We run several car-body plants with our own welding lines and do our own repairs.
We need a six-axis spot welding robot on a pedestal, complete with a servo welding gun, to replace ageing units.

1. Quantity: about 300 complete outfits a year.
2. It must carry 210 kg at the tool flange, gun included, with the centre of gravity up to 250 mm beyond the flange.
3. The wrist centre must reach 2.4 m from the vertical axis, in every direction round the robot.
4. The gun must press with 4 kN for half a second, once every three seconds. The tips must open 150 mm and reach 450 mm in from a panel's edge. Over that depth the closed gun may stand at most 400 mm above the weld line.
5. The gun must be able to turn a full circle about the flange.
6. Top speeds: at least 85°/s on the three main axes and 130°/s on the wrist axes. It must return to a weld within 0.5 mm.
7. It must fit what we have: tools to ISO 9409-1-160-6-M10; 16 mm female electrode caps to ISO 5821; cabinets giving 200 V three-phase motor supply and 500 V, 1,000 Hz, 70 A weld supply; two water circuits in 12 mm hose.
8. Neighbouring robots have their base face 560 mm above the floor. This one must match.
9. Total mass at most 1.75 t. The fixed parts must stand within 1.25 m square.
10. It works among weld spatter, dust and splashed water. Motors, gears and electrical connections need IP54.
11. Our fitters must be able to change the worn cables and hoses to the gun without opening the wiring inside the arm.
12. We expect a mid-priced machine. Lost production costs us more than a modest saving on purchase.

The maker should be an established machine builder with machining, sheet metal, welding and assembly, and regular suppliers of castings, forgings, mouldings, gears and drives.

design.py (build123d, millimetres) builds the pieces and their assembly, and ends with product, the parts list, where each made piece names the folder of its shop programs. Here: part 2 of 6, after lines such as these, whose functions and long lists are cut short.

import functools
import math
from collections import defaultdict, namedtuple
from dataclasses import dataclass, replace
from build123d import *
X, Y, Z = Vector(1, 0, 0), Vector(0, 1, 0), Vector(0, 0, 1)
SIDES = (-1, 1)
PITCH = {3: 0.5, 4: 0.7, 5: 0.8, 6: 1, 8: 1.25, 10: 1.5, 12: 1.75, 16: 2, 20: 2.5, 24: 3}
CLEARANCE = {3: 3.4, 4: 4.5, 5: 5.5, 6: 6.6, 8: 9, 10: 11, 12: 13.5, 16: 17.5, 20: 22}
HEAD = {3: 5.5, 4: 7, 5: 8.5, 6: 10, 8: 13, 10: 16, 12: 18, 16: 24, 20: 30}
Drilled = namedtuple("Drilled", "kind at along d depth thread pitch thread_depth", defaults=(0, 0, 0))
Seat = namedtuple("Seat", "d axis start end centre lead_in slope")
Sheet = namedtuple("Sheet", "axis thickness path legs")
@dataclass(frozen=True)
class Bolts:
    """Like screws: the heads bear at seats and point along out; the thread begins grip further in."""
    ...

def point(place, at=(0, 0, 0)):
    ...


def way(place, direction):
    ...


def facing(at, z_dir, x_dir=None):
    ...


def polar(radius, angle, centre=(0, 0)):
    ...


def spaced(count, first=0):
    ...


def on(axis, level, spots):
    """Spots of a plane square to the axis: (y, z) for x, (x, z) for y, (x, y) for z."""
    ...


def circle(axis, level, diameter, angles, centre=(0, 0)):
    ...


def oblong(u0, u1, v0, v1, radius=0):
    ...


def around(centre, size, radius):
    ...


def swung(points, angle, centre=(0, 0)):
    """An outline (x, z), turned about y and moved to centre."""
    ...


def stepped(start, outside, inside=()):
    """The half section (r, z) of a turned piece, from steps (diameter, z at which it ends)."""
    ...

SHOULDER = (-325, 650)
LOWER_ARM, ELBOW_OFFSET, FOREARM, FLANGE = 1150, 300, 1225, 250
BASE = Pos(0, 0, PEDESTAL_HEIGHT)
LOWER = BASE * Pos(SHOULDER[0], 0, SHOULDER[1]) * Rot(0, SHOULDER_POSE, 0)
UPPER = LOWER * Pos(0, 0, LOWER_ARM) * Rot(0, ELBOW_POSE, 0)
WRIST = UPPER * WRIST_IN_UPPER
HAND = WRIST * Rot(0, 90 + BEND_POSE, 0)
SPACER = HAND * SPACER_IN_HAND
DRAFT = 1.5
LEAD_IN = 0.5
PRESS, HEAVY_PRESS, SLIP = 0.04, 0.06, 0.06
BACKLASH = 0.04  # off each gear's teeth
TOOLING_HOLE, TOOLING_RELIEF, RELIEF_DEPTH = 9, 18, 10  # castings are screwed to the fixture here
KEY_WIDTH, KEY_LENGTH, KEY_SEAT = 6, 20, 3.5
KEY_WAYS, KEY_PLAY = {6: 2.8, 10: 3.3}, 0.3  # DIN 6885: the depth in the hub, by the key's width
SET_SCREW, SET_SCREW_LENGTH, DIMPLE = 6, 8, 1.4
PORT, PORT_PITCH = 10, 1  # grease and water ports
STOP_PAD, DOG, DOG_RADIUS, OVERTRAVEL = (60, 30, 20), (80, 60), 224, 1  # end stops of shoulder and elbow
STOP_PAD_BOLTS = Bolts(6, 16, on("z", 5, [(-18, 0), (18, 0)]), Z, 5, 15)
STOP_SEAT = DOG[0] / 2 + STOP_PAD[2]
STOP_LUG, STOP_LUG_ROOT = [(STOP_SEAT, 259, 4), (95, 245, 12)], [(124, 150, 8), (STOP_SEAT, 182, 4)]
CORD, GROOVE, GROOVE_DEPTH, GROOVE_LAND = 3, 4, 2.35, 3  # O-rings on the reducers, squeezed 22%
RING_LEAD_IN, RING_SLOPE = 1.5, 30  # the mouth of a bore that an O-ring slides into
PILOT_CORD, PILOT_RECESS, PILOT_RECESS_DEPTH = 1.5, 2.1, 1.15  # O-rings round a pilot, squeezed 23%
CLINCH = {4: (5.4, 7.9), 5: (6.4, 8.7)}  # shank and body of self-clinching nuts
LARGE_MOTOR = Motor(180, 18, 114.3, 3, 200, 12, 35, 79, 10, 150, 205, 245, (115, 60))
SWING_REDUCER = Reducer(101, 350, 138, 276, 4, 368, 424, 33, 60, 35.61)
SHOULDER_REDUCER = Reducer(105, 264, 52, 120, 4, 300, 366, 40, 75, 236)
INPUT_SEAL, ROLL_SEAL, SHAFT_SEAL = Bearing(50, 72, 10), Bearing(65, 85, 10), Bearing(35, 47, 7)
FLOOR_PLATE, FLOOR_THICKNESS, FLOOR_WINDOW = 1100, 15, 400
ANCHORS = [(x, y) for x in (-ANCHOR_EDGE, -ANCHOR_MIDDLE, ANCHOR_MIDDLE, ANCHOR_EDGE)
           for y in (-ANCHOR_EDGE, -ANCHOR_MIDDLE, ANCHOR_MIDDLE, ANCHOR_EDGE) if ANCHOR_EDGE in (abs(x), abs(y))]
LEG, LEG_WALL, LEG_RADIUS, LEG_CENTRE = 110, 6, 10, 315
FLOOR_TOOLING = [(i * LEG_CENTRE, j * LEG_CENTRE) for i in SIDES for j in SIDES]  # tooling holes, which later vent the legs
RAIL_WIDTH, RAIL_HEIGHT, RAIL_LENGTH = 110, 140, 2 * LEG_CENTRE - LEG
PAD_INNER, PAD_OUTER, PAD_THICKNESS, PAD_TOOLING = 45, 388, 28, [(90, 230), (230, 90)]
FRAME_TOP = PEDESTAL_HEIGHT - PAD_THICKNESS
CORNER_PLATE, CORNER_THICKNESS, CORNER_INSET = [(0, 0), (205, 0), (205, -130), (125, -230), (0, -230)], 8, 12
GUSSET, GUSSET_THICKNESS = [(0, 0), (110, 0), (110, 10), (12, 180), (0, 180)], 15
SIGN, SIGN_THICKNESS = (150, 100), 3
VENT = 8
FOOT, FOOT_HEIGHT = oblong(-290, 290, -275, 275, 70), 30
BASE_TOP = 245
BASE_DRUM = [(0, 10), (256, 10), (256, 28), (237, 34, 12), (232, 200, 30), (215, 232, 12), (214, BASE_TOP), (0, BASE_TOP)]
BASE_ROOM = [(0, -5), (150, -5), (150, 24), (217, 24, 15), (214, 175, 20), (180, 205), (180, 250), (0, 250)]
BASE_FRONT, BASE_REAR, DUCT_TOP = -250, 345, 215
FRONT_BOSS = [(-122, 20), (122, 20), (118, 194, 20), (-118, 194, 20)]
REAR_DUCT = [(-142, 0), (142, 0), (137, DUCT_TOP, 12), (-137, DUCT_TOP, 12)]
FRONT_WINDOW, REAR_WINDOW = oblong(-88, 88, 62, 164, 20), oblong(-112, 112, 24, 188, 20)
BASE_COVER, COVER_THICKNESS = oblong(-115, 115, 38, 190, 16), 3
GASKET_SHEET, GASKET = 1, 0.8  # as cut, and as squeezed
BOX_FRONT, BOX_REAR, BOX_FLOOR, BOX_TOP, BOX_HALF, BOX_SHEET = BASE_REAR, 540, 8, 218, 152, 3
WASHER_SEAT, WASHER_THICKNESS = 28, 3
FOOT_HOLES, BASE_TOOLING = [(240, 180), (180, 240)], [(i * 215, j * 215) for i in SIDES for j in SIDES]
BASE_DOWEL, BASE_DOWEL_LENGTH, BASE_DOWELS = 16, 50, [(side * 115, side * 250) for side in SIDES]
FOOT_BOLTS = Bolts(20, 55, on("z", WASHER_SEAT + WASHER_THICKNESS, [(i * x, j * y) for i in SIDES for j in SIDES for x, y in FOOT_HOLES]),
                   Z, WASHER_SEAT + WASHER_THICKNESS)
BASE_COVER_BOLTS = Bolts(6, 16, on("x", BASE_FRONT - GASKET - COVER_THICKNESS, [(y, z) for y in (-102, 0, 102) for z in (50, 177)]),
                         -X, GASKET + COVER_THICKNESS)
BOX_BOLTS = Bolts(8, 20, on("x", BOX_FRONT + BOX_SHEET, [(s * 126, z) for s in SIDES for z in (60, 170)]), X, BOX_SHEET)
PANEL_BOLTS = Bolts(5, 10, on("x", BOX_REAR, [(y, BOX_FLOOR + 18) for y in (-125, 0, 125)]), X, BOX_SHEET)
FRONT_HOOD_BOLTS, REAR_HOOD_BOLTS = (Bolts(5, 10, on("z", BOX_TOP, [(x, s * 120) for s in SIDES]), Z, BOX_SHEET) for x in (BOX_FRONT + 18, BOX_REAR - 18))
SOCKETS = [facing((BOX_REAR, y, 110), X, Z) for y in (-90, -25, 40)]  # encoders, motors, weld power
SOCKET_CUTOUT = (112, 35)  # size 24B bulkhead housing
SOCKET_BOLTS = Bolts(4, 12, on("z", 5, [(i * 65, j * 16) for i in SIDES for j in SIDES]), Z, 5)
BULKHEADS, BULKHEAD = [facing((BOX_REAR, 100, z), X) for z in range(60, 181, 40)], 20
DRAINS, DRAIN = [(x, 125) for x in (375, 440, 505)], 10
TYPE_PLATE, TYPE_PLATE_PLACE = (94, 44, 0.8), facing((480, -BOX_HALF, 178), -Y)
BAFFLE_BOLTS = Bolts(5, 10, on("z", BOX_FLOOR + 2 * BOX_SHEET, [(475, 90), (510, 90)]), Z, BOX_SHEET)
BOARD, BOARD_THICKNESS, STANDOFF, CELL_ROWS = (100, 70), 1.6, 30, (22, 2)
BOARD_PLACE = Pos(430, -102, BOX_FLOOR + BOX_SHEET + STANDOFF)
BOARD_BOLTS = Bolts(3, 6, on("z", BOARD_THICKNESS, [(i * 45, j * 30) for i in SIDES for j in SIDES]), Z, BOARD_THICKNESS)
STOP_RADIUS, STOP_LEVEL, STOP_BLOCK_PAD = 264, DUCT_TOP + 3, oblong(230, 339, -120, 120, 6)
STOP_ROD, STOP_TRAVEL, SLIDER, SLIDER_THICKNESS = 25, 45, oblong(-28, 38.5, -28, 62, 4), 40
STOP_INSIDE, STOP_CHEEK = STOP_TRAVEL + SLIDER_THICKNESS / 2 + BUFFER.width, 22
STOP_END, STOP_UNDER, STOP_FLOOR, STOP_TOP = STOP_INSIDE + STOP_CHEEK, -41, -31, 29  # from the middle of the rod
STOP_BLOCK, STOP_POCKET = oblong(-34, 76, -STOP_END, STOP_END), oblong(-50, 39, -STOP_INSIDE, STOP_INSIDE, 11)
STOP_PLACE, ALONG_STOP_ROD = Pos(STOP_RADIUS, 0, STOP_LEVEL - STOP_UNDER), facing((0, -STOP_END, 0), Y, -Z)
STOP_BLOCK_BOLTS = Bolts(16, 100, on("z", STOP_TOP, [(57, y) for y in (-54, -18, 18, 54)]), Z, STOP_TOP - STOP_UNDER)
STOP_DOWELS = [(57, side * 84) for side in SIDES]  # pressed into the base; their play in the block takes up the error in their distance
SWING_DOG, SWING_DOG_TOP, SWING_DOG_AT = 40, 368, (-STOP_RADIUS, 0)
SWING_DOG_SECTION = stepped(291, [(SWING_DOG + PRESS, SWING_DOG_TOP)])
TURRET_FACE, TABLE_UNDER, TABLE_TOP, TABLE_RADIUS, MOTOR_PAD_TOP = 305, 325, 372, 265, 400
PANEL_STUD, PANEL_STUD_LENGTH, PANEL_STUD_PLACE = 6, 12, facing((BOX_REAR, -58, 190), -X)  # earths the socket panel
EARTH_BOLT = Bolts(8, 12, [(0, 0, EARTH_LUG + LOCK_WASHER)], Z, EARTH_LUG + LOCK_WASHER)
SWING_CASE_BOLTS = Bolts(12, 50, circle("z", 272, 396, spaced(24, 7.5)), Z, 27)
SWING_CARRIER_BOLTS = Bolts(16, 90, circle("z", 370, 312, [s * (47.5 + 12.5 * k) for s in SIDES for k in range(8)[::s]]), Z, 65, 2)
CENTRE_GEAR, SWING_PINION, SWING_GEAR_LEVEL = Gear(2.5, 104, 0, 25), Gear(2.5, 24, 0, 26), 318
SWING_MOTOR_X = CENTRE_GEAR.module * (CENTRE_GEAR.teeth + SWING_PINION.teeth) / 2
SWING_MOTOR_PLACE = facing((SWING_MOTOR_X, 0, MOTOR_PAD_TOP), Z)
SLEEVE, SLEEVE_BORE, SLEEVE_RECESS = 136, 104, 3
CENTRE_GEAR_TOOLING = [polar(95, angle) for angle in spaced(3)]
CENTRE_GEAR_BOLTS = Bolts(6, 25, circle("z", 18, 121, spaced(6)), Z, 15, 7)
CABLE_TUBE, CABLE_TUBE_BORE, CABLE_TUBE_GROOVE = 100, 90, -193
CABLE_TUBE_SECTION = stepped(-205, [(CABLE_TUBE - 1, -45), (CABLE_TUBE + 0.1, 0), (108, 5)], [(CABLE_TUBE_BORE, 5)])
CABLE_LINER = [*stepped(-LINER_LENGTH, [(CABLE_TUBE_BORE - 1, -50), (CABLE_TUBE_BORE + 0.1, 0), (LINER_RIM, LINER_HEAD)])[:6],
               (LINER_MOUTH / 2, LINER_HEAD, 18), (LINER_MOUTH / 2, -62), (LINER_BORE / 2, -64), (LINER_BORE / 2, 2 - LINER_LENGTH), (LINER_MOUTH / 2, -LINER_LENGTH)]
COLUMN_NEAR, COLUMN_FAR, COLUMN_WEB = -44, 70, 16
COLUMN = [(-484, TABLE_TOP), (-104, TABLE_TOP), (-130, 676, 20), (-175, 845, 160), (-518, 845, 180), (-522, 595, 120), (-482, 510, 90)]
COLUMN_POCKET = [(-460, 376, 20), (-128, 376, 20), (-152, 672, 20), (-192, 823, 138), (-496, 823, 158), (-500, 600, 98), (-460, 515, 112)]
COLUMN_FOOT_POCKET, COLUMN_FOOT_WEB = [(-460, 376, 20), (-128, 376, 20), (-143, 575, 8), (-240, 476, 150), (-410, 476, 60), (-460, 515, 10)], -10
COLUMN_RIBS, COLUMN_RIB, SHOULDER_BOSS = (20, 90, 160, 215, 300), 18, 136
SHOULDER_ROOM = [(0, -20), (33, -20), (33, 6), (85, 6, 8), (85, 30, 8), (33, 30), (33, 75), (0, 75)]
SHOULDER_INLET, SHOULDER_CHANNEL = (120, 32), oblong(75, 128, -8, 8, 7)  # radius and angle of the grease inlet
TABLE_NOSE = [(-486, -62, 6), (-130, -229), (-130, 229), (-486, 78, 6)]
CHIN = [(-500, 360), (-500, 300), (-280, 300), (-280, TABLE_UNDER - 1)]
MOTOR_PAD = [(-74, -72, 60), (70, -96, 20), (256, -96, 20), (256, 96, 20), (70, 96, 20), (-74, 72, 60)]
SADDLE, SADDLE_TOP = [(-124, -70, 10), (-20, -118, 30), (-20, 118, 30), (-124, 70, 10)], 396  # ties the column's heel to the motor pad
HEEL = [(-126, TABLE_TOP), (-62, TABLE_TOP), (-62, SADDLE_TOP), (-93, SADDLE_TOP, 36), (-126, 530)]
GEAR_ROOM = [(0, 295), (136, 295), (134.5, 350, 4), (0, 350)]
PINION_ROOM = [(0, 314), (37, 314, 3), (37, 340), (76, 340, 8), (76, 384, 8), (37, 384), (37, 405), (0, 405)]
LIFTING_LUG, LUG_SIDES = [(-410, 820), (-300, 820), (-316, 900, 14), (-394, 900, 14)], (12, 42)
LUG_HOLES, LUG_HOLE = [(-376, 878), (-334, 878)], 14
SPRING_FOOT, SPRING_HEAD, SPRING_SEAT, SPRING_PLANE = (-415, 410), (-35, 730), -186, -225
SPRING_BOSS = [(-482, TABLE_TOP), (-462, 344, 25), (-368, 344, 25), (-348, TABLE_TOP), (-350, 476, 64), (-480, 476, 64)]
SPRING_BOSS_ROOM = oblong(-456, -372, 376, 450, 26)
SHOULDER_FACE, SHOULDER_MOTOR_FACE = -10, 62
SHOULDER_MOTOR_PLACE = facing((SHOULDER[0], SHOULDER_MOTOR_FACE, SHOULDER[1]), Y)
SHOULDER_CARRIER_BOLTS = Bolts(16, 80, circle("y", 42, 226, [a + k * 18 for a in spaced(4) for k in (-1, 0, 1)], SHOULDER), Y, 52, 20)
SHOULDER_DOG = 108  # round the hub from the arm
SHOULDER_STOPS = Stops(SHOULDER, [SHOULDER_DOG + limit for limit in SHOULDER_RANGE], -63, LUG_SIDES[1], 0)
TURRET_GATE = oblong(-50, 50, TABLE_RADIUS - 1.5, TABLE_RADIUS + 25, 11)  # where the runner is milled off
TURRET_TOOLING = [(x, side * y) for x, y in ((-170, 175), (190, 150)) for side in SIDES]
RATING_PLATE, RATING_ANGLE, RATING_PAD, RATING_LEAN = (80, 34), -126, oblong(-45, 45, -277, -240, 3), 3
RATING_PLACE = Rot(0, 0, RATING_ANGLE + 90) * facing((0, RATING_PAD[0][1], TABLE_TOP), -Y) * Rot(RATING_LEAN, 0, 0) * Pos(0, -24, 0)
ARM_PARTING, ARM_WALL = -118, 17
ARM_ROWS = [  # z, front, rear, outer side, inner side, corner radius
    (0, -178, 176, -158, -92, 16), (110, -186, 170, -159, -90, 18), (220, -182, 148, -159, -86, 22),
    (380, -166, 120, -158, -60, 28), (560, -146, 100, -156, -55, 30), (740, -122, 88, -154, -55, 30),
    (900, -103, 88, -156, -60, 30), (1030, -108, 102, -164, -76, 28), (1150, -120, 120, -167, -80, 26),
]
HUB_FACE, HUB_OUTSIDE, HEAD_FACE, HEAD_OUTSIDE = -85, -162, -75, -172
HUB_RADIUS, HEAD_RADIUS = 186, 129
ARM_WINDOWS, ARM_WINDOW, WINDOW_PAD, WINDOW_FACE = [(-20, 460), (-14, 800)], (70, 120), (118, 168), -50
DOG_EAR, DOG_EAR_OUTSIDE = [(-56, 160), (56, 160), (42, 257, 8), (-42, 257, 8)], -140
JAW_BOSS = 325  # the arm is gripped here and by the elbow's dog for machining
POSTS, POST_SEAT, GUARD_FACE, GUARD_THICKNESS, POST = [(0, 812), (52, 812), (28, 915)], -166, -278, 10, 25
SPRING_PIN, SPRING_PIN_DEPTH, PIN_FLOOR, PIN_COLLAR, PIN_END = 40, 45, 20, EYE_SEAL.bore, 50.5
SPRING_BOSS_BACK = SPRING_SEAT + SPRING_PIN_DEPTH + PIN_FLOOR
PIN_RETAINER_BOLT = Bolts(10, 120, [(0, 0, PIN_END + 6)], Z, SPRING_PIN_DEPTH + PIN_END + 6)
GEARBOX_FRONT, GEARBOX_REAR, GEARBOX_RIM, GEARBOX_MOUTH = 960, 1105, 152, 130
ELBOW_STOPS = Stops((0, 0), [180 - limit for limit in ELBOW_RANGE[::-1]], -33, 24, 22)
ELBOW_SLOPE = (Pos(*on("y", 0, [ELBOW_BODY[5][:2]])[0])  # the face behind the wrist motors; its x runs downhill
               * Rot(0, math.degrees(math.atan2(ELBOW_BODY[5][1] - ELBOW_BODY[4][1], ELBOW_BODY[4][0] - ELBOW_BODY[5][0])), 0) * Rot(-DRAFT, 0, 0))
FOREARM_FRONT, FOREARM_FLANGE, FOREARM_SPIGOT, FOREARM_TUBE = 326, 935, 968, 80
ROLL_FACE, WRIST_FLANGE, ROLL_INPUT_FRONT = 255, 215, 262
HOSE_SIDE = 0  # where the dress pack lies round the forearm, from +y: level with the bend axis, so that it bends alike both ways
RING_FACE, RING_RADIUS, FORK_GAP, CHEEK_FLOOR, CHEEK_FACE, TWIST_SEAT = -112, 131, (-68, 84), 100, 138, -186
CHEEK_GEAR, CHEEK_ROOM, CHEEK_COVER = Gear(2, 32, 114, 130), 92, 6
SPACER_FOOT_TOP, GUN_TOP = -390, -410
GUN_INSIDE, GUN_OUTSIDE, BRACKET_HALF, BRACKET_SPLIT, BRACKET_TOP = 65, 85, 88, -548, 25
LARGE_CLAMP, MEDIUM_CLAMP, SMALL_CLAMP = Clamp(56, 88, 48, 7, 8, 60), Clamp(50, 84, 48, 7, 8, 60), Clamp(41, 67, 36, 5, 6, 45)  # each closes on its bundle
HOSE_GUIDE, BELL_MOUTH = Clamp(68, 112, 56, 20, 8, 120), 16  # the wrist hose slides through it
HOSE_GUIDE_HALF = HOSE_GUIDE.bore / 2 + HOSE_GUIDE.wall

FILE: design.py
HOSE_GUIDE_BOLTS = Bolts(HOSE_GUIDE.screw, HOSE_GUIDE.screw_length, on("y", HOSE_GUIDE_HALF, [(-46, 0), (46, 0)]), Y, 2 * HOSE_GUIDE_HALF)
DRUM_FRONT, DRUM_REAR, DRUM_SHEET, DRUM_GAP = 565, 984, 4, 1
DRUM_WINDOW = (835, 935, 25, 85)  # from, to, and between these angles
DRUM_MOUTH = [(146, 535, 4), (151, 535), (GEARBOX_RIM + DRUM_SHEET, 556), (GEARBOX_RIM + DRUM_SHEET, DRUM_FRONT),
              (GEARBOX_RIM, DRUM_FRONT), (GEARBOX_RIM, 585), (146, 585, 4)]
DRUM_NOTCH = (-98, -46)  # clears the elbow housing's web
DRUM_SCREWS, DRUM_SCREW_ANGLES = (575, 972), (-35, 20, 75)
DRUM_VISOR = (455, 640, -85, 85)  # shields the hose where it leaves the drum
DRUM_STRAP = (556, 610, 95, 195)  # covers the seam of the mouth

BOX_FOAM, BOX_WALL = 5, (6.5 - BOX_HALF, BOX_HALF - 6.5)  # the walls' edges squeeze the hood's foam 30%
BOX_TRAY = Sheet("y", BOX_SHEET, [(BOX_FRONT + 28, BOX_TOP - 4.5), (BOX_FRONT + 1.5, BOX_TOP - 4.5), (BOX_FRONT + 1.5, BOX_FLOOR + 1.5),
                                  (BOX_REAR - 4.5, BOX_FLOOR + 1.5), (BOX_REAR - 4.5, BOX_FLOOR + 28)], [BOX_WALL] * 4)
SOCKET_PANEL = Sheet("y", BOX_SHEET, [(BOX_REAR - 1.5, BOX_FLOOR), (BOX_REAR - 1.5, BOX_TOP - 4.5), (BOX_REAR - 28, BOX_TOP - 4.5)], [BOX_WALL] * 2)
BAFFLE = Sheet("x", BOX_SHEET, [(102, BOX_FLOOR + 4.5), (72, BOX_FLOOR + 4.5), (72, BOX_TOP - 10)], [(460, BOX_REAR - 10)] * 2)  # parts water from sockets
BOX_HOOD = Sheet("x", BOX_SHEET, [(1.5 - BOX_HALF, BOX_FLOOR), (1.5 - BOX_HALF, BOX_TOP - 1.5), (BOX_HALF - 1.5, BOX_TOP - 1.5), (BOX_HALF - 1.5, BOX_FLOOR)],
                 [(BOX_FRONT + 1, BOX_REAR)] * 3)
TURRET_GUARD = Sheet("x", 8, [(-180, 720), (-180, TABLE_TOP + 4), (-288, TABLE_TOP + 4), (-288, 507)],
                     [[(35, -110, 15), (180, -110, 15), (210, -78, 15), (360, -78), (360, 225), (190, 225, 60), (0, 165, 15), (0, -35, 15)],
                      [(0, -78), (20, -78), (43, -110), (86, -215), (120, -215), (120, -85), (86, -85), (68, 110), (22, 225), (0, 225)],
                      [(-10, -215), (131, -215, 30), (131, -85, 30), (-10, -85)]])
GUARD_EYE, GUARD_EYE_AT = 130, (150, -184, 490)
TURRET_GUARD_BOLTS = Bolts(8, 20, on("z", TABLE_TOP + 8, [(x, -225) for x in (-80, 0, 80)]), Z, 8)
TURRET_BRACKET = Sheet("x", 8, [(235, TABLE_TOP + 4), (180, TABLE_TOP + 4), (103, 570), (103, 700)],
                       [(40, 130), [(0, 40), (30, 40), (180, 140), (220, 140), (220, 210), (180, 210), (30, 130), (0, 130)], (140, 210)])
TURRET_BRACKET_BOLTS = Bolts(8, 20, on("z", TABLE_TOP + 8, [(58, 217), (112, 217)]), Z, 8)
# The swing twists the loose wires between two clamps that point along its axis, 670 apart: 270 degrees a metre
SWING_CLAMP_SEAT, SWING_CLAMP_LOW, SWING_CLAMP_HIGH, SWING_CLAMP_ASIDE = -LARGE_CLAMP.bore / 2 - LARGE_CLAMP.wall, 134, 852, 35
BASE_BRACKET = Sheet("y", 8, [(4 - SWING_CLAMP_SEAT, SWING_CLAMP_LOW + 24), (4 - SWING_CLAMP_SEAT, 28), (105, 28)],
                     [[(0, -44), (48, -44), (48, 100), (80, 132), (130, 132), (130, 174), (0, 174, 20)], [(0, 132), (70, 132, 4), (70, 174, 12), (0, 174)]])
BASE_BRACKET_BOLTS = Bolts(8, 20, on("z", 32, [(74, 153), (94, 153)]), Z, 8)
COLUMN_LEAN = math.degrees(math.atan2(COLUMN[1][0] - COLUMN[2][0], COLUMN[2][1] - TABLE_TOP))
COLUMN_BACK = Pos(COLUMN[1][0], SWING_CLAMP_ASIDE, TABLE_TOP) * Rot(0, -COLUMN_LEAN, 0)
COLUMN_BRACKET = Sheet("y", 8, [*(tuple(point(COLUMN_BACK, (4, 0, z)))[::2] for z in (185, 290)), (SWING_CLAMP_SEAT - 4, 790), (SWING_CLAMP_SEAT - 4, SWING_CLAMP_HIGH + 24)],
                       [(SWING_CLAMP_ASIDE - 44, SWING_CLAMP_ASIDE + 44)] * 3)
COLUMN_BRACKET_BOLTS = Bolts(8, 20, on("x", 8, [(y, z) for y in (-16, 16) for z in (200, 260)]), X, 8).moved(COLUMN_BACK)
ELBOW_BRACKET = Sheet("z", 8, [(-172, -142), (-108, -142), (-62, -284), (120, -284)], [(178, 238)] * 3)
ELBOW_BRACKET_BOLTS = Bolts(8, 16, on("y", -146, [(-160, 196), (-138, 220)]), -Y, 8)
JUNCTION_BACK, JUNCTION_FACE = 165, 173  # the rear bracket, where the wrist's dress pack is plugged on
FORK_SEAT, FORK_CLAMP = 144, (-110, 282)  # a cross bar ties both brackets, and clamps the harness where it branches
FORK_BRACKET = Sheet("z", 8, [(88, -276), (FORK_SEAT - 4, -276), (FORK_SEAT - 4, JUNCTION_BACK - 4), (84, JUNCTION_BACK - 4)],
                     [(178, 238), [(0, 178), (90, 178), (150, 240), (440, 240), (440, 324), (136, 324, 6), (70, 238), (0, 238)], (240, 324)])
FORK_BRACKET_BOLTS = [Bolts(8, 16, on("y", -288, [(106, 192), (106, 224)]), -Y, 8), Bolts(8, 16, on("y", JUNCTION_FACE, [(100, 258), (100, 308)]), Y, 8)]
JUNCTION_ENDS, GLAND_FACE, JUNCTION_BOTTOM, JUNCTION_TOP = (215, 330), 55, 220, 390  # a closed box holds the backs of the sockets
JUNCTION_WALL, SOCKET_WALL, JUNCTION_CORNER = 6, 8, 16
JUNCTION = oblong(GLAND_FACE, JUNCTION_BACK, JUNCTION_BOTTOM, JUNCTION_TOP, 4)
JUNCTION_MIDDLE = ((GLAND_FACE + JUNCTION_BACK) / 2, (JUNCTION_BOTTOM + JUNCTION_TOP) / 2)
JUNCTION_ROOM = [(y + across * u, z + up * v, 2)
                 for (y, z, _), across, up in zip(JUNCTION, (1, -1, -1, 1), (1, 1, -1, -1))
                 for u, v in [(JUNCTION_WALL if across > 0 else SOCKET_WALL, JUNCTION_CORNER), (JUNCTION_CORNER, JUNCTION_CORNER),
                              (JUNCTION_CORNER, JUNCTION_WALL)][::across * up]]
JUNCTION_ROWS = (JUNCTION_BOTTOM + JUNCTION_CORNER / 2, JUNCTION_TOP - JUNCTION_CORNER / 2)
JUNCTION_SCREWS = [(y, z) for y in (GLAND_FACE + JUNCTION_CORNER / 2, JUNCTION_BACK - JUNCTION_CORNER / 2) for z in JUNCTION_ROWS]
JUNCTION_COVER_BOLTS = [Bolts(5, 16, on("x", x + side * (GASKET + COVER_THICKNESS), JUNCTION_SCREWS), X * side, GASKET + COVER_THICKNESS)
                        for side, x in zip(SIDES, JUNCTION_ENDS)]
JUNCTION_COVER_PLACES = [Pos(sum(JUNCTION_ENDS), 0, 2 * JUNCTION_MIDDLE[1]) * Rot(0, 180, 0), Location()]
JUNCTION_BOLTS = Bolts(6, 16, on("y", JUNCTION_FACE, [(x, z) for x in (241, 304) for z in JUNCTION_ROWS]), Y, JUNCTION_FACE - JUNCTION_BACK)
REAR_BRACKET = [(-185, 245, 6), (60, 245, 60), (150, JUNCTION_BOTTOM, 60), (JUNCTION_ENDS[1], JUNCTION_BOTTOM, 6), (JUNCTION_ENDS[1], JUNCTION_TOP, 6),
                (150, JUNCTION_TOP, 60), (60, 355, 60), (-185, 355, 6)]
SOCKET_WINDOW = oblong(221, 317, 239, 371, 10)
PRIMARY_PLACE = facing((295, JUNCTION_BACK, 305), Y, Z)
UNIONS = [facing((180, JUNCTION_FACE, z), Y) for z in range(245, 366, 40)]
GUN_SOCKETS = {name: (size, facing((243, JUNCTION_BACK, z), Y)) for name, size, z in (("Power", 23, 260), ("Encoder", 17, 305), ("Sensor", 12, 350))}
GLAND_SIZES, GLAND_THREAD, GLAND_PITCH = {12: (15, 22, 7), 16: (19, 25, 9), 20: (24, 28, 12)}, 8, 1.5  # across flats, height and largest cable; EN 62444
GLANDS = {name: (size, facing((x, GLAND_FACE, z), -Y)) for name, size, x, z in (
    ("power", 20, 243, 260), ("encoder", 12, 243, 305), ("sensor", 12, 243, 350), ("weld 1", 20, 295, 270), ("weld 2", 20, 295, 305), ("weld 3", 16, 295, 340))}
PRIMARY, PRIMARY_PITCH, PRIMARY_BACK, PRIMARY_MOUTH, PRIMARY_END = (70, 28), 22, -25, 30, 100  # three-pole weld connector
PRIMARY_BOLTS = Bolts(5, 12, on("z", 5, [(-44, 0), (44, 0)]), Z, 5)
PRIMARY_CUTOUT = around(tuple(point(PRIMARY_PLACE))[::2], (PRIMARY[1] + 1, PRIMARY[0] + 1), 4.5)
PRIMARY_LATCH = [(31, 10), (32, 10), (32.7, 13), (32.7, 14), (31, 14)]
REAR_BRACKET_BOLTS = Bolts(8, 16, on("y", JUNCTION_FACE, [(x, z) for x in (-172, -144) for z in (258, 342)]), Y, JUNCTION_FACE - JUNCTION_BACK)
LIP_SEAT = FOREARM_TUBE + 18  # the bracket runs 8 over the forearm, and its clamp 7 inside the visor
ROLL_BRACKET = Sheet("z", 10, [(WRIST_FLANGE - 5, 72), (WRIST_FLANGE - 5, 138), (370, 138), (468, LIP_SEAT - 5), (518, LIP_SEAT - 5)],
                     [(-26, 26), [(0, -26), (55, -26), (80, -52), (130, -52), (145, -34), (160, -34), (160, 34), (145, 34), (130, 52), (80, 52), (55, 26), (0, 26)],
                      (-34, 34), (-34, 34)])
ROLL_BRACKET_PLACE = Rot(HOSE_SIDE, 0, 0)
ROLL_BRACKET_BOLTS = Bolts(8, 25, on("x", WRIST_FLANGE - 10, [(85, -13), (85, 13)]), -X, 10)
CHEEK_OUTSIDE = CHEEK_FACE + GASKET + CHEEK_COVER
HAND_BRACKET = Sheet("z", 8, [(68, CHEEK_OUTSIDE + 4), (-80, CHEEK_OUTSIDE + 4), (-80, 295), (45, 295)],
                     [(-160, -104), (-160, -104), [(0, -160), (125, -160, 10), (125, 45, 20), (70, 45, 10), (22, -5, 10), (22, -104), (0, -104)]])
HAND_BRACKET_BOLTS = Bolts(6, 25, on("y", CHEEK_OUTSIDE + 8, [(s * 57, z) for s in SIDES for z in (-146, -118)]), Y, CHEEK_OUTSIDE + 8 - CHEEK_FACE)
DRUM_CLAMP_AT, DRUM_CLAMP_SEAT, DRUM_CLAMP_ANGLE = 885, 86, HOSE_SIDE + 150
DRUM_CLAMP_PLACE = Rot(DRUM_CLAMP_ANGLE, 0, 0) * facing((DRUM_CLAMP_AT, DRUM_CLAMP_SEAT, 0), Y, Z)
CLAMPS = {  # size, body, frame, and the foot's place in it: the bundle runs along its x
    "base": (LARGE_CLAMP, "frame", BASE, facing((280, 0, 24), Z, -X)),
    "swing foot": (LARGE_CLAMP, "frame", BASE, facing((-SWING_CLAMP_SEAT, 0, SWING_CLAMP_LOW), -X, Z)),
    "swing head": (LARGE_CLAMP, "turret", BASE, facing((SWING_CLAMP_SEAT, SWING_CLAMP_ASIDE, SWING_CLAMP_HIGH), X, Z)),
    "turret": (LARGE_CLAMP, "turret", BASE, facing((175, 107, 645), Y, X)),
    "shoulder": (MEDIUM_CLAMP, "turret", BASE, facing((-150, -292, 445), -Y) * Rot(0, 0, 130)),
    "arm foot": (MEDIUM_CLAMP, "lower arm", LOWER, facing((10, GUARD_FACE - GUARD_THICKNESS, 330), -Y, Z)),
    "arm head": (MEDIUM_CLAMP, "lower arm", LOWER, facing((24, GUARD_FACE - GUARD_THICKNESS, 868), -Y, Z) * Rot(0, 0, 12)),
    "elbow": (MEDIUM_CLAMP, "upper arm", UPPER, facing((44, -288, 208), -Y, Z) * Rot(0, 0, -18)),  # both lean, so that the loop bends alike both ways
    "wrist fork": (MEDIUM_CLAMP, "upper arm", UPPER, facing((FORK_SEAT, *FORK_CLAMP), X, Y)),
    "side": (SMALL_CLAMP, "upper arm", UPPER, facing((-90, 173, 300), Y, -X)),
    "drum": (SMALL_CLAMP, "upper arm", WRIST, DRUM_CLAMP_PLACE),
    "lip": (SMALL_CLAMP, "wrist", WRIST * ROLL_BRACKET_PLACE, facing((500, LIP_SEAT, 0), Y, -X)),
    "roll": (SMALL_CLAMP, "wrist", WRIST * ROLL_BRACKET_PLACE, facing((322, 143, 0), Y, -X)),
    "spacer": (SMALL_CLAMP, "gun", SPACER, facing((118, 0, SPACER_FOOT_TOP), Z, X)),
    "gun": (SMALL_CLAMP, "gun", HAND, facing((26, GUN_OUTSIDE, -690), Y, -Z)),
}
EARTH_STUDS = {  # the wire leaves along each one's x
    "base": Pos(318, 80, 24), "turret": Pos(160, 182, TABLE_TOP), "arm": facing((-22, GUARD_FACE - GUARD_THICKNESS, 480), -Y, -Z),
    "elbow": ELBOW_SLOPE * Pos(60, 60, 0) * Rot(0, 0, -45), "junction": facing((280, 80, JUNCTION_TOP), Z, -Y),
    "pack": facing((250, 125, JUNCTION_TOP), Z, Y - X), "wrist": facing((240, 143, 15), Y, Z),
}
MOTOR_CLIP, MOTOR_CLIP_PLACE = 17, ELBOW_SLOPE * Pos(125, 60, 0) * Rot(0, 0, 90)  # holds the leads of the elbow's motor

# ---------------------------------------------------------------- Features

HOLES = {}  # the hole table of each piece that has been built, by its function
_open_tables = []


def piece(make):
    """Builds a piece once, and keeps its hole table for the shop."""
    @functools.cache
    @functools.wraps(make)
    def made(*sizes):
        _open_tables.append([])
        part = make(*sizes)
        HOLES[(made, *sizes)] = _open_tables.pop()
        return part

    return made


def area(points):
    return sum(a[0] * b[1] - b[0] * a[1] for a, b in zip(points, points[1:] + points[:1])) / 2


def outline(points):
    """A face with these corners; a third number rounds its corner."""
    points = list(points) if area(list(points)) > 0 else list(points)[::-1]
    corners = []
    for before, (u, v, *radius), after in zip(points[-1:] + points, points, points[1:] + points[:1]):
        here = Vector(u, v)
        back, forth = ((Vector(*p[:2]) - here).normalized() for p in (before, after))
        if radius and radius[0]:
            half = math.radians(back.get_angle(forth)) / 2
            reach, rise = radius[0] / math.tan(half), radius[0] / math.sin(half) - radius[0]
            corners.append((here + back * reach, here + (back + forth).normalized() * rise, here + forth * reach))
        else:
            corners.append((here,))
    edges = []
    for corner, following in zip(corners, corners[1:] + corners[:1]):
        if len(corner) == 3:
            edges.append(Edge.make_three_point_arc(*corner))
        if (following[0] - corner[-1]).length > 1e-6:
            edges.append(Edge.make_line(corner[-1], following[0]))
    return Face(Wire(edges))


def square_to(axis, level):
    return {"x": Plane.YZ.offset(level), "y": Plane.XZ.offset(-level), "z": Plane.XY.offset(level)}[axis]


def sketch(points, plane):
    with BuildSketch(plane) as drawn:
        add(outline(points))
    return drawn.sketch.face()


def prism(points, axis, start, end, taper=0, mode=Mode.ADD):
    """Extrudes an outline along an axis."""
    direction = {"x": X, "y": Y, "z": Z}[axis] * math.copysign(1, end - start)
    face = sketch(points, square_to(axis, start))
    return extrude(face if face.normal_at().dot(direction) > 0 else -face, abs(end - start), direction, taper=taper, mode=mode)


def revolved(section, axis="z", centre=(0, 0), mode=Mode.ADD):
    """Revolves a half section (radius, place along the axis)."""
    origin, direction = on(axis, 0, [centre])[0], {"x": X, "y": Y, "z": Z}[axis]
    radial = Y if axis == "x" else X
    return revolve(sketch(section, Plane(origin, radial, radial.cross(direction))), Axis(origin, direction), mode=mode)


def boss(diameter, axis, start, end, centre=(0, 0), mode=Mode.ADD):
    return revolved(oblong(0, diameter / 2, start, end), axis, centre, mode)


def bore(diameter, axis, start, end, centre=(0, 0), lead_in=0, slope=45):
    """A round seat from its mouth at start, with a lead-in chamfer."""
    radius, inward = diameter / 2, math.copysign(lead_in / math.tan(math.radians(slope)), end - start)
    mouth = [(radius + lead_in, start), (radius, start + inward)] if lead_in else [(radius, start)]
    revolved([(0, start), *mouth, (radius, end), (0, end)], axis, centre, Mode.SUBTRACT)
    _open_tables[-1].append(Seat(diameter, axis, start, end, tuple(centre), lead_in, slope))


def sealed_bore(diameter, axis, start, end):
    bore(diameter, axis, start, end, lead_in=RING_LEAD_IN, slope=RING_SLOPE)


def chamfered(section, size=LEAD_IN):
    """A turned section, anticlockwise, with its square outer corners broken."""
    section, result = section if area(section) > 0 else section[::-1], []
    for before, here, after in zip(section[-1:] + section, section, section[1:] + section[:1]):
        corner = Vector(here[:2])
        back, forth = Vector(before[:2]) - corner, Vector(after[:2]) - corner
        square = forth.cross(back).Z > 0 and abs(back.get_angle(forth) - 90) < 5 and not any(here[2:])
        if here[0] and square and min(back.length, forth.length) > 2.5 * size:
            result += [tuple(corner + leg.normalized() * size)[:2] for leg in (back, forth)]
        else:
            result.append(here)
    return result


def turned(section):
    revolved(chamfered(section))


def _holes(kind, spots, along, diameter, depth, section, thread=()):
    cutter = Solid.revolve(Plane.XZ * outline(section), 360, Axis.Z)
    add([Plane(Vector(at), z_dir=along).location * cutter for at in spots], mode=Mode.SUBTRACT)
    _open_tables[-1] += [Drilled(kind, Vector(at), along, diameter, depth, *thread) for at in spots]


def drill(spots, along, diameter, depth, kind="through"):
    """Holes that are "through", "blind" (with the drill's point), "flat" at the bottom or "reamed" through."""
    tip = depth + 0.3 * diameter * (kind == "blind")
    _holes(kind, spots, along, diameter, depth, [(0, 0), (diameter / 2, 0), (diameter / 2, depth), (0, tip)])


def reamed_socket(at, diameter, depth, along=-Z):
    """A reamed hole that ends in the drill's point."""
    drill([at], along, diameter, depth, "reamed")
    radius = diameter / 2 - 0.12
    add(Solid.make_cone(radius, 0, 0.6 * radius, Plane(Vector(at) + along * depth, z_dir=along)), mode=Mode.SUBTRACT)


def dimple(at, along):
    """The seat of a set screw's point in a shaft."""
    drill([Vector(at) - along * 0.5], along, SET_SCREW + 0.5, 1.5, "blind")


def thread(spots, along, size, depth, through=False, pitch=None, drilled=None):
    """Tapped holes; a blind one is drilled three pitches deeper."""
    pitch = pitch or PITCH[size]
    core = round(size - pitch + 0.01, 1)
    if through:
        _holes("through", spots, along, core, depth, oblong(0, size / 2, 0, depth), (size, pitch, depth))
    else:
        drilled = drilled or math.ceil(depth + 3 * pitch)
        section = [(0, 0), (size / 2, 0), (size / 2, depth), (core / 2, depth), (core / 2, drilled), (0, drilled + 0.3 * core)]
        _holes("blind", spots, along, core, drilled, section, (size, pitch, depth))


def clear(bolts, start=0, depth=None):
    """Clearance holes for bolts, from start under their heads, with their counterbores."""
    if bolts.sunk and not start:
        drill([Vector(seat) + bolts.out * bolts.sunk for seat in bolts.seats], -bolts.out, HEAD[bolts.size] + 2, bolts.sunk, "flat")
    drill([Vector(seat) - bolts.out * start for seat in bolts.seats], -bolts.out, CLEARANCE[bolts.size], depth or bolts.grip - start)


def tap(bolts, through=0):
    """The threads that bolts go into: blind, or through a wall of that thickness."""
    depth = through or math.ceil(bolts.length - bolts.grip + 1.5 * PITCH[bolts.size])
    thread([Vector(seat) - bolts.out * bolts.grip for seat in bolts.seats], -bolts.out, bolts.size, depth, bool(through))


def clinch_holes(bolts, thickness):
    drill([Vector(seat) - bolts.out * bolts.grip for seat in bolts.seats], -bolts.out, CLINCH[bolts.size][0], thickness)


def ring_recess(pilot, axis, face, inward, centre):
    bore(pilot + 2 * PILOT_RECESS, axis, face, face + inward * PILOT_RECESS_DEPTH, centre)


def groove(bore_diameter, start):
    """An O-ring's groove round a spigot that goes into this bore."""
    revolved(oblong(bore_diameter / 2 - GROOVE_DEPTH, bore_diameter / 2, start, start + GROOVE), mode=Mode.SUBTRACT)


def port(place, wall):
    """A grease or water port, drilled on through the wall."""
    thread([point(place)], -way(place, Z), PORT, wall if wall <= 13 else 12, wall <= 13, PORT_PITCH, max(wall, 15))


def tooling_holes(axis, spots, start, end, relieved=()):
    direction = {"x": X, "y": Y, "z": Z}[axis] * math.copysign(1, end - start)
    drill(on(axis, start, spots), direction, TOOLING_HOLE, abs(end - start), "tooling")
    for level in relieved:
        drill(on(axis, level, spots), direction if level == start else -direction, TOOLING_RELIEF, RELIEF_DEPTH, "blind")


def keyway(shaft, width, start, end):
    prism(oblong(0, shaft / 2 + KEY_WAYS[width], -width / 2, width / 2), "z", start, end, mode=Mode.SUBTRACT)


def keyseat_outline(middle):
    return around((0, middle), (KEY_WIDTH, KEY_LENGTH), KEY_WIDTH / 2)


def keyseat(shaft, middle):
    prism(keyseat_outline(middle), "x", shaft / 2 - KEY_SEAT, shaft / 2 + 1, mode=Mode.SUBTRACT)


def tip_diameter(gear):
    return gear.module * (gear.teeth + 2)


def tooth_gap(module, teeth):
    """The outline of the gap between two 20 degree involute teeth, on the x axis."""
    pitch, pressure = module * teeth / 2, math.radians(20)
    base, root = pitch * math.cos(pressure), pitch - 1.25 * module

    def half_angle(radius):
        roll = math.acos(min(base / radius, 1))
        return math.degrees((math.pi * module / 2 + BACKLASH) / (2 * pitch) + math.tan(roll) - roll - math.tan(pressure) + pressure)

    foot = root + 0.3 * module
    radii = [foot + (pitch + 1.2 * module - foot) * share for share in (0, 0.5, 1)]
    flanks = [[Vector(polar(r, side * half_angle(r))) for r in radii] for side in SIDES]
    bottom = [flanks[0][0], *(Vector(polar(root, side * 0.62 * half_angle(foot))) for side in SIDES), flanks[1][0]]
    return Wire([*(Edge.make_three_point_arc(*flank) for flank in flanks), *map(Edge.make_line, bottom, bottom[1:]),
                 Edge.make_line(flanks[0][-1], flanks[1][-1])])


def cut_teeth(gear):
    gap = Solid.extrude(Face(tooth_gap(gear.module, gear.teeth)), Z * (gear.end - gear.start))
    with Locations((0, 0, gear.start)), PolarLocations(0, gear.teeth):
        add(gap, mode=Mode.SUBTRACT)


def bend_radius(sheet):
    return sheet.thickness * (1 if sheet.thickness <= 3 else 1.5)

def sheet_legs(sheet):
    """For each leg of a bent sheet: its middle plane, where its flat begins and ends, and the bend that follows it."""
    across = {"x": X, "y": Y, "z": Z}[sheet.axis]
    corners = [Vector(at) for at in on(sheet.axis, 0, sheet.path)]
    runs = [b - a for a, b in zip(corners, corners[1:])]
    turns = [0, *(a.get_signed_angle(b, -across) for a, b in zip(runs, runs[1:])), 0]
    setback = [(bend_radius(sheet) + sheet.thickness / 2) * math.tan(math.radians(abs(turn)) / 2) for turn in turns]
    return [(Plane(corner, run, run.cross(across)), setback[k], run.length - setback[k + 1], turns[k + 1])
            for k, (corner, run) in enumerate(zip(corners, runs))]


def bent(sheet):
    """Legs, each a width or an outline (along, across), and the bends between them."""
    legs, half, faces = sheet_legs(sheet), sheet.thickness / 2, []
    for (plane, start, end, _), shape in zip(legs, sheet.legs):
        flat = outline(oblong(start, end, *shape) if isinstance(shape, tuple) else [(min(max(u, start), end), *rest) for u, *rest in shape])
        extrude(plane * flat, half, both=True)
        faces.append(flat)
    for k, (plane, _, end, turn) in enumerate(legs[:-1]):
        spans = [[v.Y for v in face.vertices() if abs(v.X - edge) < 1e-4] for face, edge in ((faces[k], end), (faces[k + 1], legs[k + 1][1]))]
        section = Plane.YZ.offset(end) * outline(oblong(max(map(min, spans)), min(map(max, spans)), -half, half))
        centre = plane.from_local_coords((end, 0, math.copysign(bend_radius(sheet) + half, turn)))
        revolve(plane * section, Axis(centre, plane.y_dir * -math.copysign(1, turn)), abs(turn))


def motor_bolts(motor):
    return Bolts(motor.screw, {8: 20, 12: 40}[motor.screw], circle("z", motor.plate, motor.circle, spaced(4, 45)), Z, motor.plate)


def plate_bolts(size):
    return Bolts(4, 10, on("z", 1, [(side * (size[0] / 2 - 7), 0) for side in SIDES]), Z, 1)


def stop_lugs(stops):
    """A cast lug behind each stop pad."""
    corners = [*STOP_LUG, *((x, z - stops.sunk, radius) for x, z, radius in STOP_LUG_ROOT)]
    for side, angle in zip(SIDES, stops.sweep):
        lug = swung([(side * x, *rest) for x, *rest in corners], angle + side * OVERTRAVEL, stops.centre)
        for level in (stops.level - STOP_PAD[1] / 2, stops.back):
            prism(lug, "y", 0, level, taper=DRAFT)


def stop_pads(stops):
    """The pads' seats, which face the dog at the ends of its sweep."""
    lean = math.tan(math.radians(DRAFT))
    return [Pos(stops.centre[0], 0, stops.centre[1]) * Rot(0, angle + side * OVERTRAVEL, 0)
            * facing((side * (STOP_SEAT - stops.level * lean), stops.level, DOG_RADIUS), Vector(-side, -lean, 0), Z)
            for side, angle in zip(SIDES, stops.sweep)]


def clamp_axis(clamp):
    return clamp.bore / 2 + clamp.wall


def clamp_bolts(clamp):
    shoulder = clamp.screw_length - clamp.screw
    return Bolts(clamp.screw, clamp.screw_length, on("z", shoulder, [(0, side * (clamp.bore / 2 + clamp.screw)) for side in SIDES]), Z, shoulder)


def clamp_threads(name, through=0):
    clamp, _, _, place = CLAMPS[name]
    tap(clamp_bolts(clamp).moved(place), through)


# ---------------------------------------------------------------- Pedestal


@piece
def make_floor_plate():
    with BuildPart() as plate:
        with BuildSketch():
            RectangleRounded(FLOOR_PLATE, FLOOR_PLATE, 10)
            RectangleRounded(FLOOR_WINDOW, FLOOR_WINDOW, 10, mode=Mode.SUBTRACT)
        extrude(amount=FLOOR_THICKNESS)
        drill(on("z", 0, ANCHORS), Z, CLEARANCE[20], FLOOR_THICKNESS)
        drill(on("z", 0, FLOOR_TOOLING), Z, TOOLING_HOLE, FLOOR_THICKNESS, "tooling")
    return plate.part


def box_section(width, height, length):
    with BuildSketch() as section:
        RectangleRounded(width, height, LEG_RADIUS)
        RectangleRounded(width - 2 * LEG_WALL, height - 2 * LEG_WALL, LEG_RADIUS - LEG_WALL, mode=Mode.SUBTRACT)
    extrude(section.sketch, length)
    drill([(-width / 2, 0, length / 2)], X, VENT, LEG_WALL)


@piece
def make_leg():
    with BuildPart() as leg:
        box_section(LEG, LEG, FRAME_TOP - FLOOR_THICKNESS)
    return leg.part


@piece
def make_rail():
    with BuildPart() as rail:
        box_section(RAIL_WIDTH, RAIL_HEIGHT, RAIL_LENGTH)
    return rail.part


@piece
def make_corner_plate():
    with BuildPart() as plate:
        prism(CORNER_PLATE, "z", -CORNER_THICKNESS / 2, CORNER_THICKNESS / 2)
    return plate.part


@piece
def make_gusset():
    with BuildPart() as gusset:
        prism(GUSSET, "z", -GUSSET_THICKNESS / 2, GUSSET_THICKNESS / 2)
    return gusset.part


@piece
def make_top_pad():
    with BuildPart() as pad:
        prism(oblong(PAD_INNER, PAD_OUTER, PAD_INNER, PAD_OUTER, 8), "z", -PAD_THICKNESS, 0)
        thread(on("z", 0, FOOT_HOLES), -Z, FOOT_BOLTS.size, PAD_THICKNESS, through=True)
        drill(on("z", 0, BASE_DOWELS[1:]), -Z, BASE_DOWEL, PAD_THICKNESS, "reamed")
        tooling_holes("z", PAD_TOOLING, 0, -PAD_THICKNESS, relieved=[0])
    return pad.part


@piece
def make_sign():
    with BuildPart() as sign:
        prism(oblong(-SIGN[0] / 2, SIGN[0] / 2, 0, SIGN[1], 4), "z", 0, SIGN_THICKNESS)
    return sign.part


# ---------------------------------------------------------------- Base


@functools.cache
def base_skin():
    with BuildPart() as skin:
        prism(FOOT, "z", 0, FOOT_HEIGHT, taper=2)
        fillet(skin.edges().group_by(Axis.Z)[-1], 6)
        revolved(BASE_DRUM)
        prism(FRONT_BOSS, "x", BASE_FRONT, 0)
        prism(REAR_DUCT, "x", 0, BASE_REAR)
        prism(STOP_BLOCK_PAD, "z", DUCT_TOP, STOP_LEVEL, taper=10)
    return skin.part


@functools.cache
def base_room():
    with BuildPart() as room:
        revolved(BASE_ROOM)
        prism(FRONT_WINDOW, "x", BASE_FRONT - 5, 0)
        prism(REAR_WINDOW, "x", 0, BASE_REAR + 5)
    return room.part


@piece
def make_base():
    roof = STOP_LEVEL - REAR_WINDOW[2][1]
    with BuildPart() as base:
        add(base_skin())
        add(base_room(), mode=Mode.SUBTRACT)
        sealed_bore(SWING_REDUCER.pilot, "z", BASE_TOP, BASE_TOP - 15)
        tap(SWING_CASE_BOLTS)
        drill([(x, y, FOOT_HEIGHT) for x, y, _ in FOOT_BOLTS.seats], -Z, 42, FOOT_HEIGHT - WASHER_SEAT, "flat")
        clear(FOOT_BOLTS, WASHER_THICKNESS)
        tap(BASE_COVER_BOLTS)
        tap(BOX_BOLTS)
        tap(STOP_BLOCK_BOLTS.moved(STOP_PLACE), roof)
        drill([point(STOP_PLACE, at) for at in on("z", STOP_UNDER, STOP_DOWELS)], -Z, BASE_DOWEL, roof, "reamed")
        drill(on("z", FOOT_HEIGHT, BASE_DOWELS), -Z, BASE_DOWEL, FOOT_HEIGHT, "reamed")
        clamp_threads("base")
        tap(BASE_BRACKET_BOLTS)
        tap(EARTH_BOLT.moved(EARTH_STUDS["base"]))
        tooling_holes("z", BASE_TOOLING, 0, FOOT_HEIGHT, relieved=[0])
    return base.part


@piece
def make_base_cover():
    with BuildPart() as cover:
        prism(BASE_COVER, "x", BASE_FRONT - GASKET - COVER_THICKNESS, BASE_FRONT - GASKET)
        clear(BASE_COVER_BOLTS)
    return cover.part


@piece
def make_base_gasket():
    with BuildPart() as gasket:
        prism(BASE_COVER, "x", BASE_FRONT - GASKET_SHEET, BASE_FRONT)
        prism(FRONT_WINDOW, "x", BASE_FRONT - GASKET_SHEET, BASE_FRONT, mode=Mode.SUBTRACT)
        clear(BASE_COVER_BOLTS)
    return gasket.part


@piece
def make_box_tray():
    with BuildPart() as tray:
        bent(BOX_TRAY)
        prism(REAR_WINDOW, "x", BOX_FRONT, BOX_FRONT + BOX_SHEET, mode=Mode.SUBTRACT)
        thread([point(BOARD_PLACE, (x, y, -STANDOFF)) for x, y, _ in BOARD_BOLTS.seats], -Z, 3, BOX_SHEET, through=True)
        clear(BOX_BOLTS)
        clinch_holes(PANEL_BOLTS, BOX_SHEET)
        clinch_holes(FRONT_HOOD_BOLTS, BOX_SHEET)
        clinch_holes(BAFFLE_BOLTS, BOX_SHEET)
        drill(on("z", BOX_FLOOR + BOX_SHEET, DRAINS), -Z, DRAIN, BOX_SHEET)
    return tray.part


@piece
def make_water_baffle():
    with BuildPart() as baffle:
        bent(BAFFLE)
        clear(BAFFLE_BOLTS)
    return baffle.part


@piece
def make_socket_panel():
    with BuildPart() as panel:
        bent(SOCKET_PANEL)
        with Locations(*SOCKETS):
            Box(*SOCKET_CUTOUT, 2 * BOX_SHEET, mode=Mode.SUBTRACT)
        for place in SOCKETS:
            clinch_holes(SOCKET_BOLTS.moved(place), BOX_SHEET)
        drill([point(place) for place in BULKHEADS], -X, BULKHEAD + 0.5, BOX_SHEET)
        clear(PANEL_BOLTS)
        clinch_holes(REAR_HOOD_BOLTS, BOX_SHEET)
        drill([point(PANEL_STUD_PLACE)], -X, PANEL_STUD, BOX_SHEET)
    return panel.part


@piece
def make_box_hood():
    with BuildPart() as hood:
        bent(BOX_HOOD)
        clear(FRONT_HOOD_BOLTS)
        clear(REAR_HOOD_BOLTS)
    return hood.part


@piece
def make_type_plate():
    with BuildPart() as plate:
        prism(around((0, 0), TYPE_PLATE[:2], 3), "z", 0, TYPE_PLATE[2])
    return plate.part


@piece
def make_battery_board():
    with BuildPart() as board:
        with BuildSketch():
            Rectangle(*BOARD)
        extrude(amount=BOARD_THICKNESS)
        drill(BOARD_BOLTS.seats, -Z, 3.2, BOARD_THICKNESS)
        drill([(side * 23.3, y - side * 6, 0) for y in CELL_ROWS for side in SIDES], Z, 2.6, BOARD_THICKNESS)  # the cell holders' pegs
    return board.part


@piece
def make_stop_block():
    with BuildPart() as block:
        prism(STOP_BLOCK, "z", STOP_UNDER, STOP_TOP)
        prism(STOP_POCKET, "z", STOP_FLOOR, STOP_TOP, mode=Mode.SUBTRACT)
        for side in SIDES:
            drill([(0, side * STOP_END, 0)], Y * -side, STOP_ROD, STOP_CHEEK, "reamed")
        thread([(0, STOP_CHEEK / 2 - STOP_END, STOP_TOP)], -Z, SET_SCREW, STOP_TOP - STOP_ROD / 2 + 1, through=True)
        clear(STOP_BLOCK_BOLTS)
        drill(on("z", STOP_TOP, STOP_DOWELS), -Z, BASE_DOWEL + SLIP, STOP_TOP - STOP_UNDER, "reamed")
    return block.part


@piece
def make_stop_rod():
    lead_in = shaft_end(STOP_ROD - SLIP)
    with BuildPart() as rod:
        revolved([(0, 0), *lead_in, *((r, 2 * STOP_END - z) for r, z in lead_in[::-1]), (0, 2 * STOP_END)])
        dimple((-STOP_ROD / 2, 0, STOP_CHEEK / 2), X)
    return rod.part


@piece
def make_stop_slider():
    with BuildPart() as slider:
        prism(SLIDER, "y", -SLIDER_THICKNESS / 2, SLIDER_THICKNESS / 2)
        drill([(0, SLIDER_THICKNESS / 2, 0)], -Y, STOP_ROD, SLIDER_THICKNESS, "reamed")
    return slider.part


@piece
def make_swing_dog():
    with BuildPart() as dog:
        turned(SWING_DOG_SECTION)
    return dog.part


# ---------------------------------------------------------------- Turret

CENTRE_GEAR_SECTION = stepped(0, [(tip_diameter(CENTRE_GEAR), CENTRE_GEAR.end)], [(SLEEVE, SLEEVE_RECESS), (SLEEVE_BORE, CENTRE_GEAR.end)])
SWING_PINION_SECTION = stepped(0, [(tip_diameter(SWING_PINION), SWING_PINION.end), (52, 68)], [(LARGE_MOTOR.shaft, 68)])
SWING_PORT = facing((15, -112, TABLE_TOP), Z)
SWING_DRAIN = Pos(-90, 0, SWING_REDUCER.length)  # under the reducer, behind the base's cover
SHOULDER_PORT = facing(on("y", SHOULDER_MOTOR_FACE, [polar(*SHOULDER_INLET, SHOULDER)])[0], Y)


@piece
def make_centre_gear():
    with BuildPart() as gear:
        turned(CENTRE_GEAR_SECTION)
        cut_teeth(CENTRE_GEAR)
        clear(CENTRE_GEAR_BOLTS)
        tooling_holes("z", CENTRE_GEAR_TOOLING, CENTRE_GEAR.end, 0)
    return gear.part


def set_screw_hole(hub, shaft, level):
    thread([(-hub / 2, 0, level)], X, SET_SCREW, (hub - shaft) / 2 + 1, through=True)


@piece
def make_swing_pinion():
    with BuildPart() as pinion:
        turned(SWING_PINION_SECTION)
        cut_teeth(SWING_PINION)
        keyway(LARGE_MOTOR.shaft, LARGE_MOTOR.key, 0, 68)
        set_screw_hole(52, LARGE_MOTOR.shaft, 50)
    return pinion.part


@piece
def make_cable_tube():
    with BuildPart() as tube:
        turned(CABLE_TUBE_SECTION)
        groove(CABLE_TUBE, CABLE_TUBE_GROOVE)
    return tube.part


@piece
def make_cable_liner():
    with BuildPart() as liner:
        turned(CABLE_LINER)
    return liner.part


@functools.cache
def turret_skin():
    with BuildPart() as skin:
        prism(COLUMN, "y", COLUMN_NEAR, COLUMN_FAR)
        for level, radius in ((COLUMN_NEAR, 12), (COLUMN_FAR, 8)):
            fillet([edge for edge in skin.edges() if abs(edge.center().Y - level) < 1 and edge.center().Z > TABLE_TOP + 1], radius)
        revolved([(0, TURRET_FACE), (176, TURRET_FACE), (178, TABLE_UNDER, 5), (TABLE_RADIUS - 2, TABLE_UNDER, 8), (TABLE_RADIUS, TABLE_TOP), (0, TABLE_TOP)])
        prism(TABLE_NOSE, "z", TABLE_TOP, TABLE_UNDER + 1, taper=3)
        prism(CHIN, "y", -200, 200, mode=Mode.SUBTRACT)
        prism(swung(RATING_PAD, -RATING_ANGLE - 90), "z", TABLE_TOP, TABLE_UNDER + 3, taper=RATING_LEAN)
        revolved([(0, TURRET_FACE), (48, TURRET_FACE), (50, TABLE_UNDER + 5), (0, TABLE_UNDER + 5)], centre=(SWING_MOTOR_X, 0))
        prism(MOTOR_PAD, "z", TABLE_TOP, MOTOR_PAD_TOP, taper=3)
        prism(MOTOR_PAD, "z", TABLE_TOP, TABLE_UNDER + 10, taper=10)
        prism(SADDLE, "z", TABLE_TOP, SADDLE_TOP, taper=10)
        prism(HEEL, "y", COLUMN_NEAR, COLUMN_FAR)
        prism(SPRING_BOSS, "y", SPRING_SEAT, 0)
        stop_lugs(SHOULDER_STOPS)
        prism(LIFTING_LUG, "y", *LUG_SIDES)
        revolved(GEAR_ROOM, mode=Mode.SUBTRACT)
    return skin.part


@functools.cache
def turret_room():
    """The ribbed hollow in the far side of the column."""
    with BuildPart() as room:
        prism(COLUMN_POCKET, "y", COLUMN_WEB, COLUMN_FAR + 5)
        prism(COLUMN_FOOT_POCKET, "y", COLUMN_FOOT_WEB, COLUMN_WEB)
        prism(SPRING_BOSS_ROOM, "y", SPRING_BOSS_BACK, COLUMN_FOOT_WEB)
        boss(2 * SHOULDER_BOSS, "y", COLUMN_WEB, SHOULDER_MOTOR_FACE, SHOULDER, Mode.SUBTRACT)
        with BuildSketch(square_to("y", COLUMN_FOOT_WEB)):
            for angle in COLUMN_RIBS:
                with Locations(Pos(*SHOULDER) * Rot(0, 0, angle)):
                    Rectangle(340, COLUMN_RIB, align=(Align.MIN, Align.CENTER))
        extrude(amount=COLUMN_FOOT_WEB - SHOULDER_MOTOR_FACE + 6, mode=Mode.SUBTRACT)
        revolved(SHOULDER_ROOM, "y", SHOULDER)
        prism(swung(SHOULDER_CHANNEL, -SHOULDER_INLET[1], SHOULDER), "y", 14, SHOULDER_ROOM[4][1])
    return room.part


def spring_pin_seat(centre):
    bore(SPRING_PIN, "y", SPRING_SEAT, SPRING_SEAT + SPRING_PIN_DEPTH, centre, LEAD_IN)
    tap(PIN_RETAINER_BOLT.moved(facing(on("y", SPRING_SEAT, [centre])[0], -Y)), PIN_FLOOR)


@piece
def make_turret():
    with BuildPart() as turret:
        add(turret_skin())
        add(turret_room(), mode=Mode.SUBTRACT)
        bore(SWING_REDUCER.spigot, "z", TURRET_FACE, TURRET_FACE + 6, lead_in=LEAD_IN)
        bore(CABLE_TUBE, "z", MOTOR_PAD_TOP, TURRET_FACE, lead_in=LEAD_IN)
        bore(LARGE_MOTOR.pilot, "z", MOTOR_PAD_TOP, MOTOR_PAD_TOP - 5, (SWING_MOTOR_X, 0))
        ring_recess(LARGE_MOTOR.pilot, "z", MOTOR_PAD_TOP, -1, (SWING_MOTOR_X, 0))
        revolved(PINION_ROOM, "z", (SWING_MOTOR_X, 0), Mode.SUBTRACT)
        bore(SHOULDER_REDUCER.pilot + 6, "y", COLUMN_NEAR, SHOULDER_FACE, SHOULDER)
        bore(SHOULDER_REDUCER.spigot, "y", SHOULDER_FACE, SHOULDER_FACE + 6, SHOULDER, LEAD_IN)
        bore(LARGE_MOTOR.pilot, "y", SHOULDER_MOTOR_FACE, SHOULDER_MOTOR_FACE - 5, SHOULDER, LEAD_IN)
        bore(INPUT_SEAL.outside, "y", SHOULDER_MOTOR_FACE - 5, SHOULDER_FACE, SHOULDER, LEAD_IN)
        spring_pin_seat(SPRING_FOOT)
        prism(TURRET_GATE, "z", TABLE_UNDER, TABLE_TOP, mode=Mode.SUBTRACT)
        clear(SWING_CARRIER_BOLTS)
        clear(SHOULDER_CARRIER_BOLTS)
        for place in (SWING_MOTOR_PLACE, SHOULDER_MOTOR_PLACE):
            tap(motor_bolts(LARGE_MOTOR).moved(place))
        tap(TURRET_GUARD_BOLTS)
        tap(TURRET_BRACKET_BOLTS)
        tap(COLUMN_BRACKET_BOLTS)
        tap(plate_bolts(RATING_PLATE).moved(RATING_PLACE))
        tap(EARTH_BOLT.moved(EARTH_STUDS["turret"]))
        for place in stop_pads(SHOULDER_STOPS):
            tap(STOP_PAD_BOLTS.moved(place))
        bore(SWING_DOG, "z", TABLE_UNDER, SWING_DOG_TOP, SWING_DOG_AT, LEAD_IN)
        port(SWING_PORT, 24)
        port(SHOULDER_PORT, 34)
        drill(on("y", LUG_SIDES[1], LUG_HOLES), -Y, LUG_HOLE, LUG_SIDES[1] - LUG_SIDES[0])
        tooling_holes("z", TURRET_TOOLING, TABLE_TOP, TABLE_UNDER)
    return turret.part


# ---------------------------------------------------------------- Lower arm and balancer


def arm_section(z, front, rear, outer, inner, radius, wall=0):
    front, rear, outer, inner, radius = front + wall, rear - wall, outer + wall, inner - wall, max(radius - wall, 8)
    lean = 4  # draft from the parting
    return sketch([(front, ARM_PARTING), (front + lean, outer, radius), (rear - lean, outer, radius),
                   (rear, ARM_PARTING), (rear - lean, inner, radius), (front + lean, inner, radius)], Plane.XY.offset(z))


def arm_barrel(radius, outer, inner, edge, centre):
    revolved([(0, outer), (radius - 2, outer, edge), (radius, ARM_PARTING), (radius - 2, inner), (0, inner)], "y", centre)


@functools.cache
def lower_arm_skin():
    with BuildPart() as skin:
        loft([arm_section(*row) for row in ARM_ROWS])
        arm_barrel(HUB_RADIUS, HUB_OUTSIDE, HUB_FACE, 8, (0, 0))
        arm_barrel(HEAD_RADIUS, HEAD_OUTSIDE, HEAD_FACE, 16, (0, LOWER_ARM))
        revolved([(0, SPRING_SEAT), (48, SPRING_SEAT), (52, -160, 8), (66, -150), (0, -150)], "y", SPRING_HEAD)
        for centre in POSTS:
            arm_barrel(22, POST_SEAT, -98, 0, centre)
        for centre in ARM_WINDOWS:
            prism(around(centre, WINDOW_PAD, 24), "y", -72, WINDOW_FACE, taper=5)
        for level in (DOG_EAR_OUTSIDE, HUB_FACE - 2):
            prism(swung(DOG_EAR, SHOULDER_DOG), "y", ARM_PARTING, level, taper=DRAFT)
        for stops, angle, centre in ((SHOULDER_STOPS, SHOULDER_DOG, (0, 0)), (ELBOW_STOPS, 180, (0, LOWER_ARM))):
            prism(swung(around((0, DOG_RADIUS), DOG, 8), angle, centre), "y", -95, stops.level + STOP_PAD[1] / 2, taper=DRAFT)
        prism(around((0, JAW_BOSS), (DOG[0], ARM_WALL + 3), 6), "y", -95, ELBOW_STOPS.level + STOP_PAD[1] / 2, taper=DRAFT)
    return skin.part
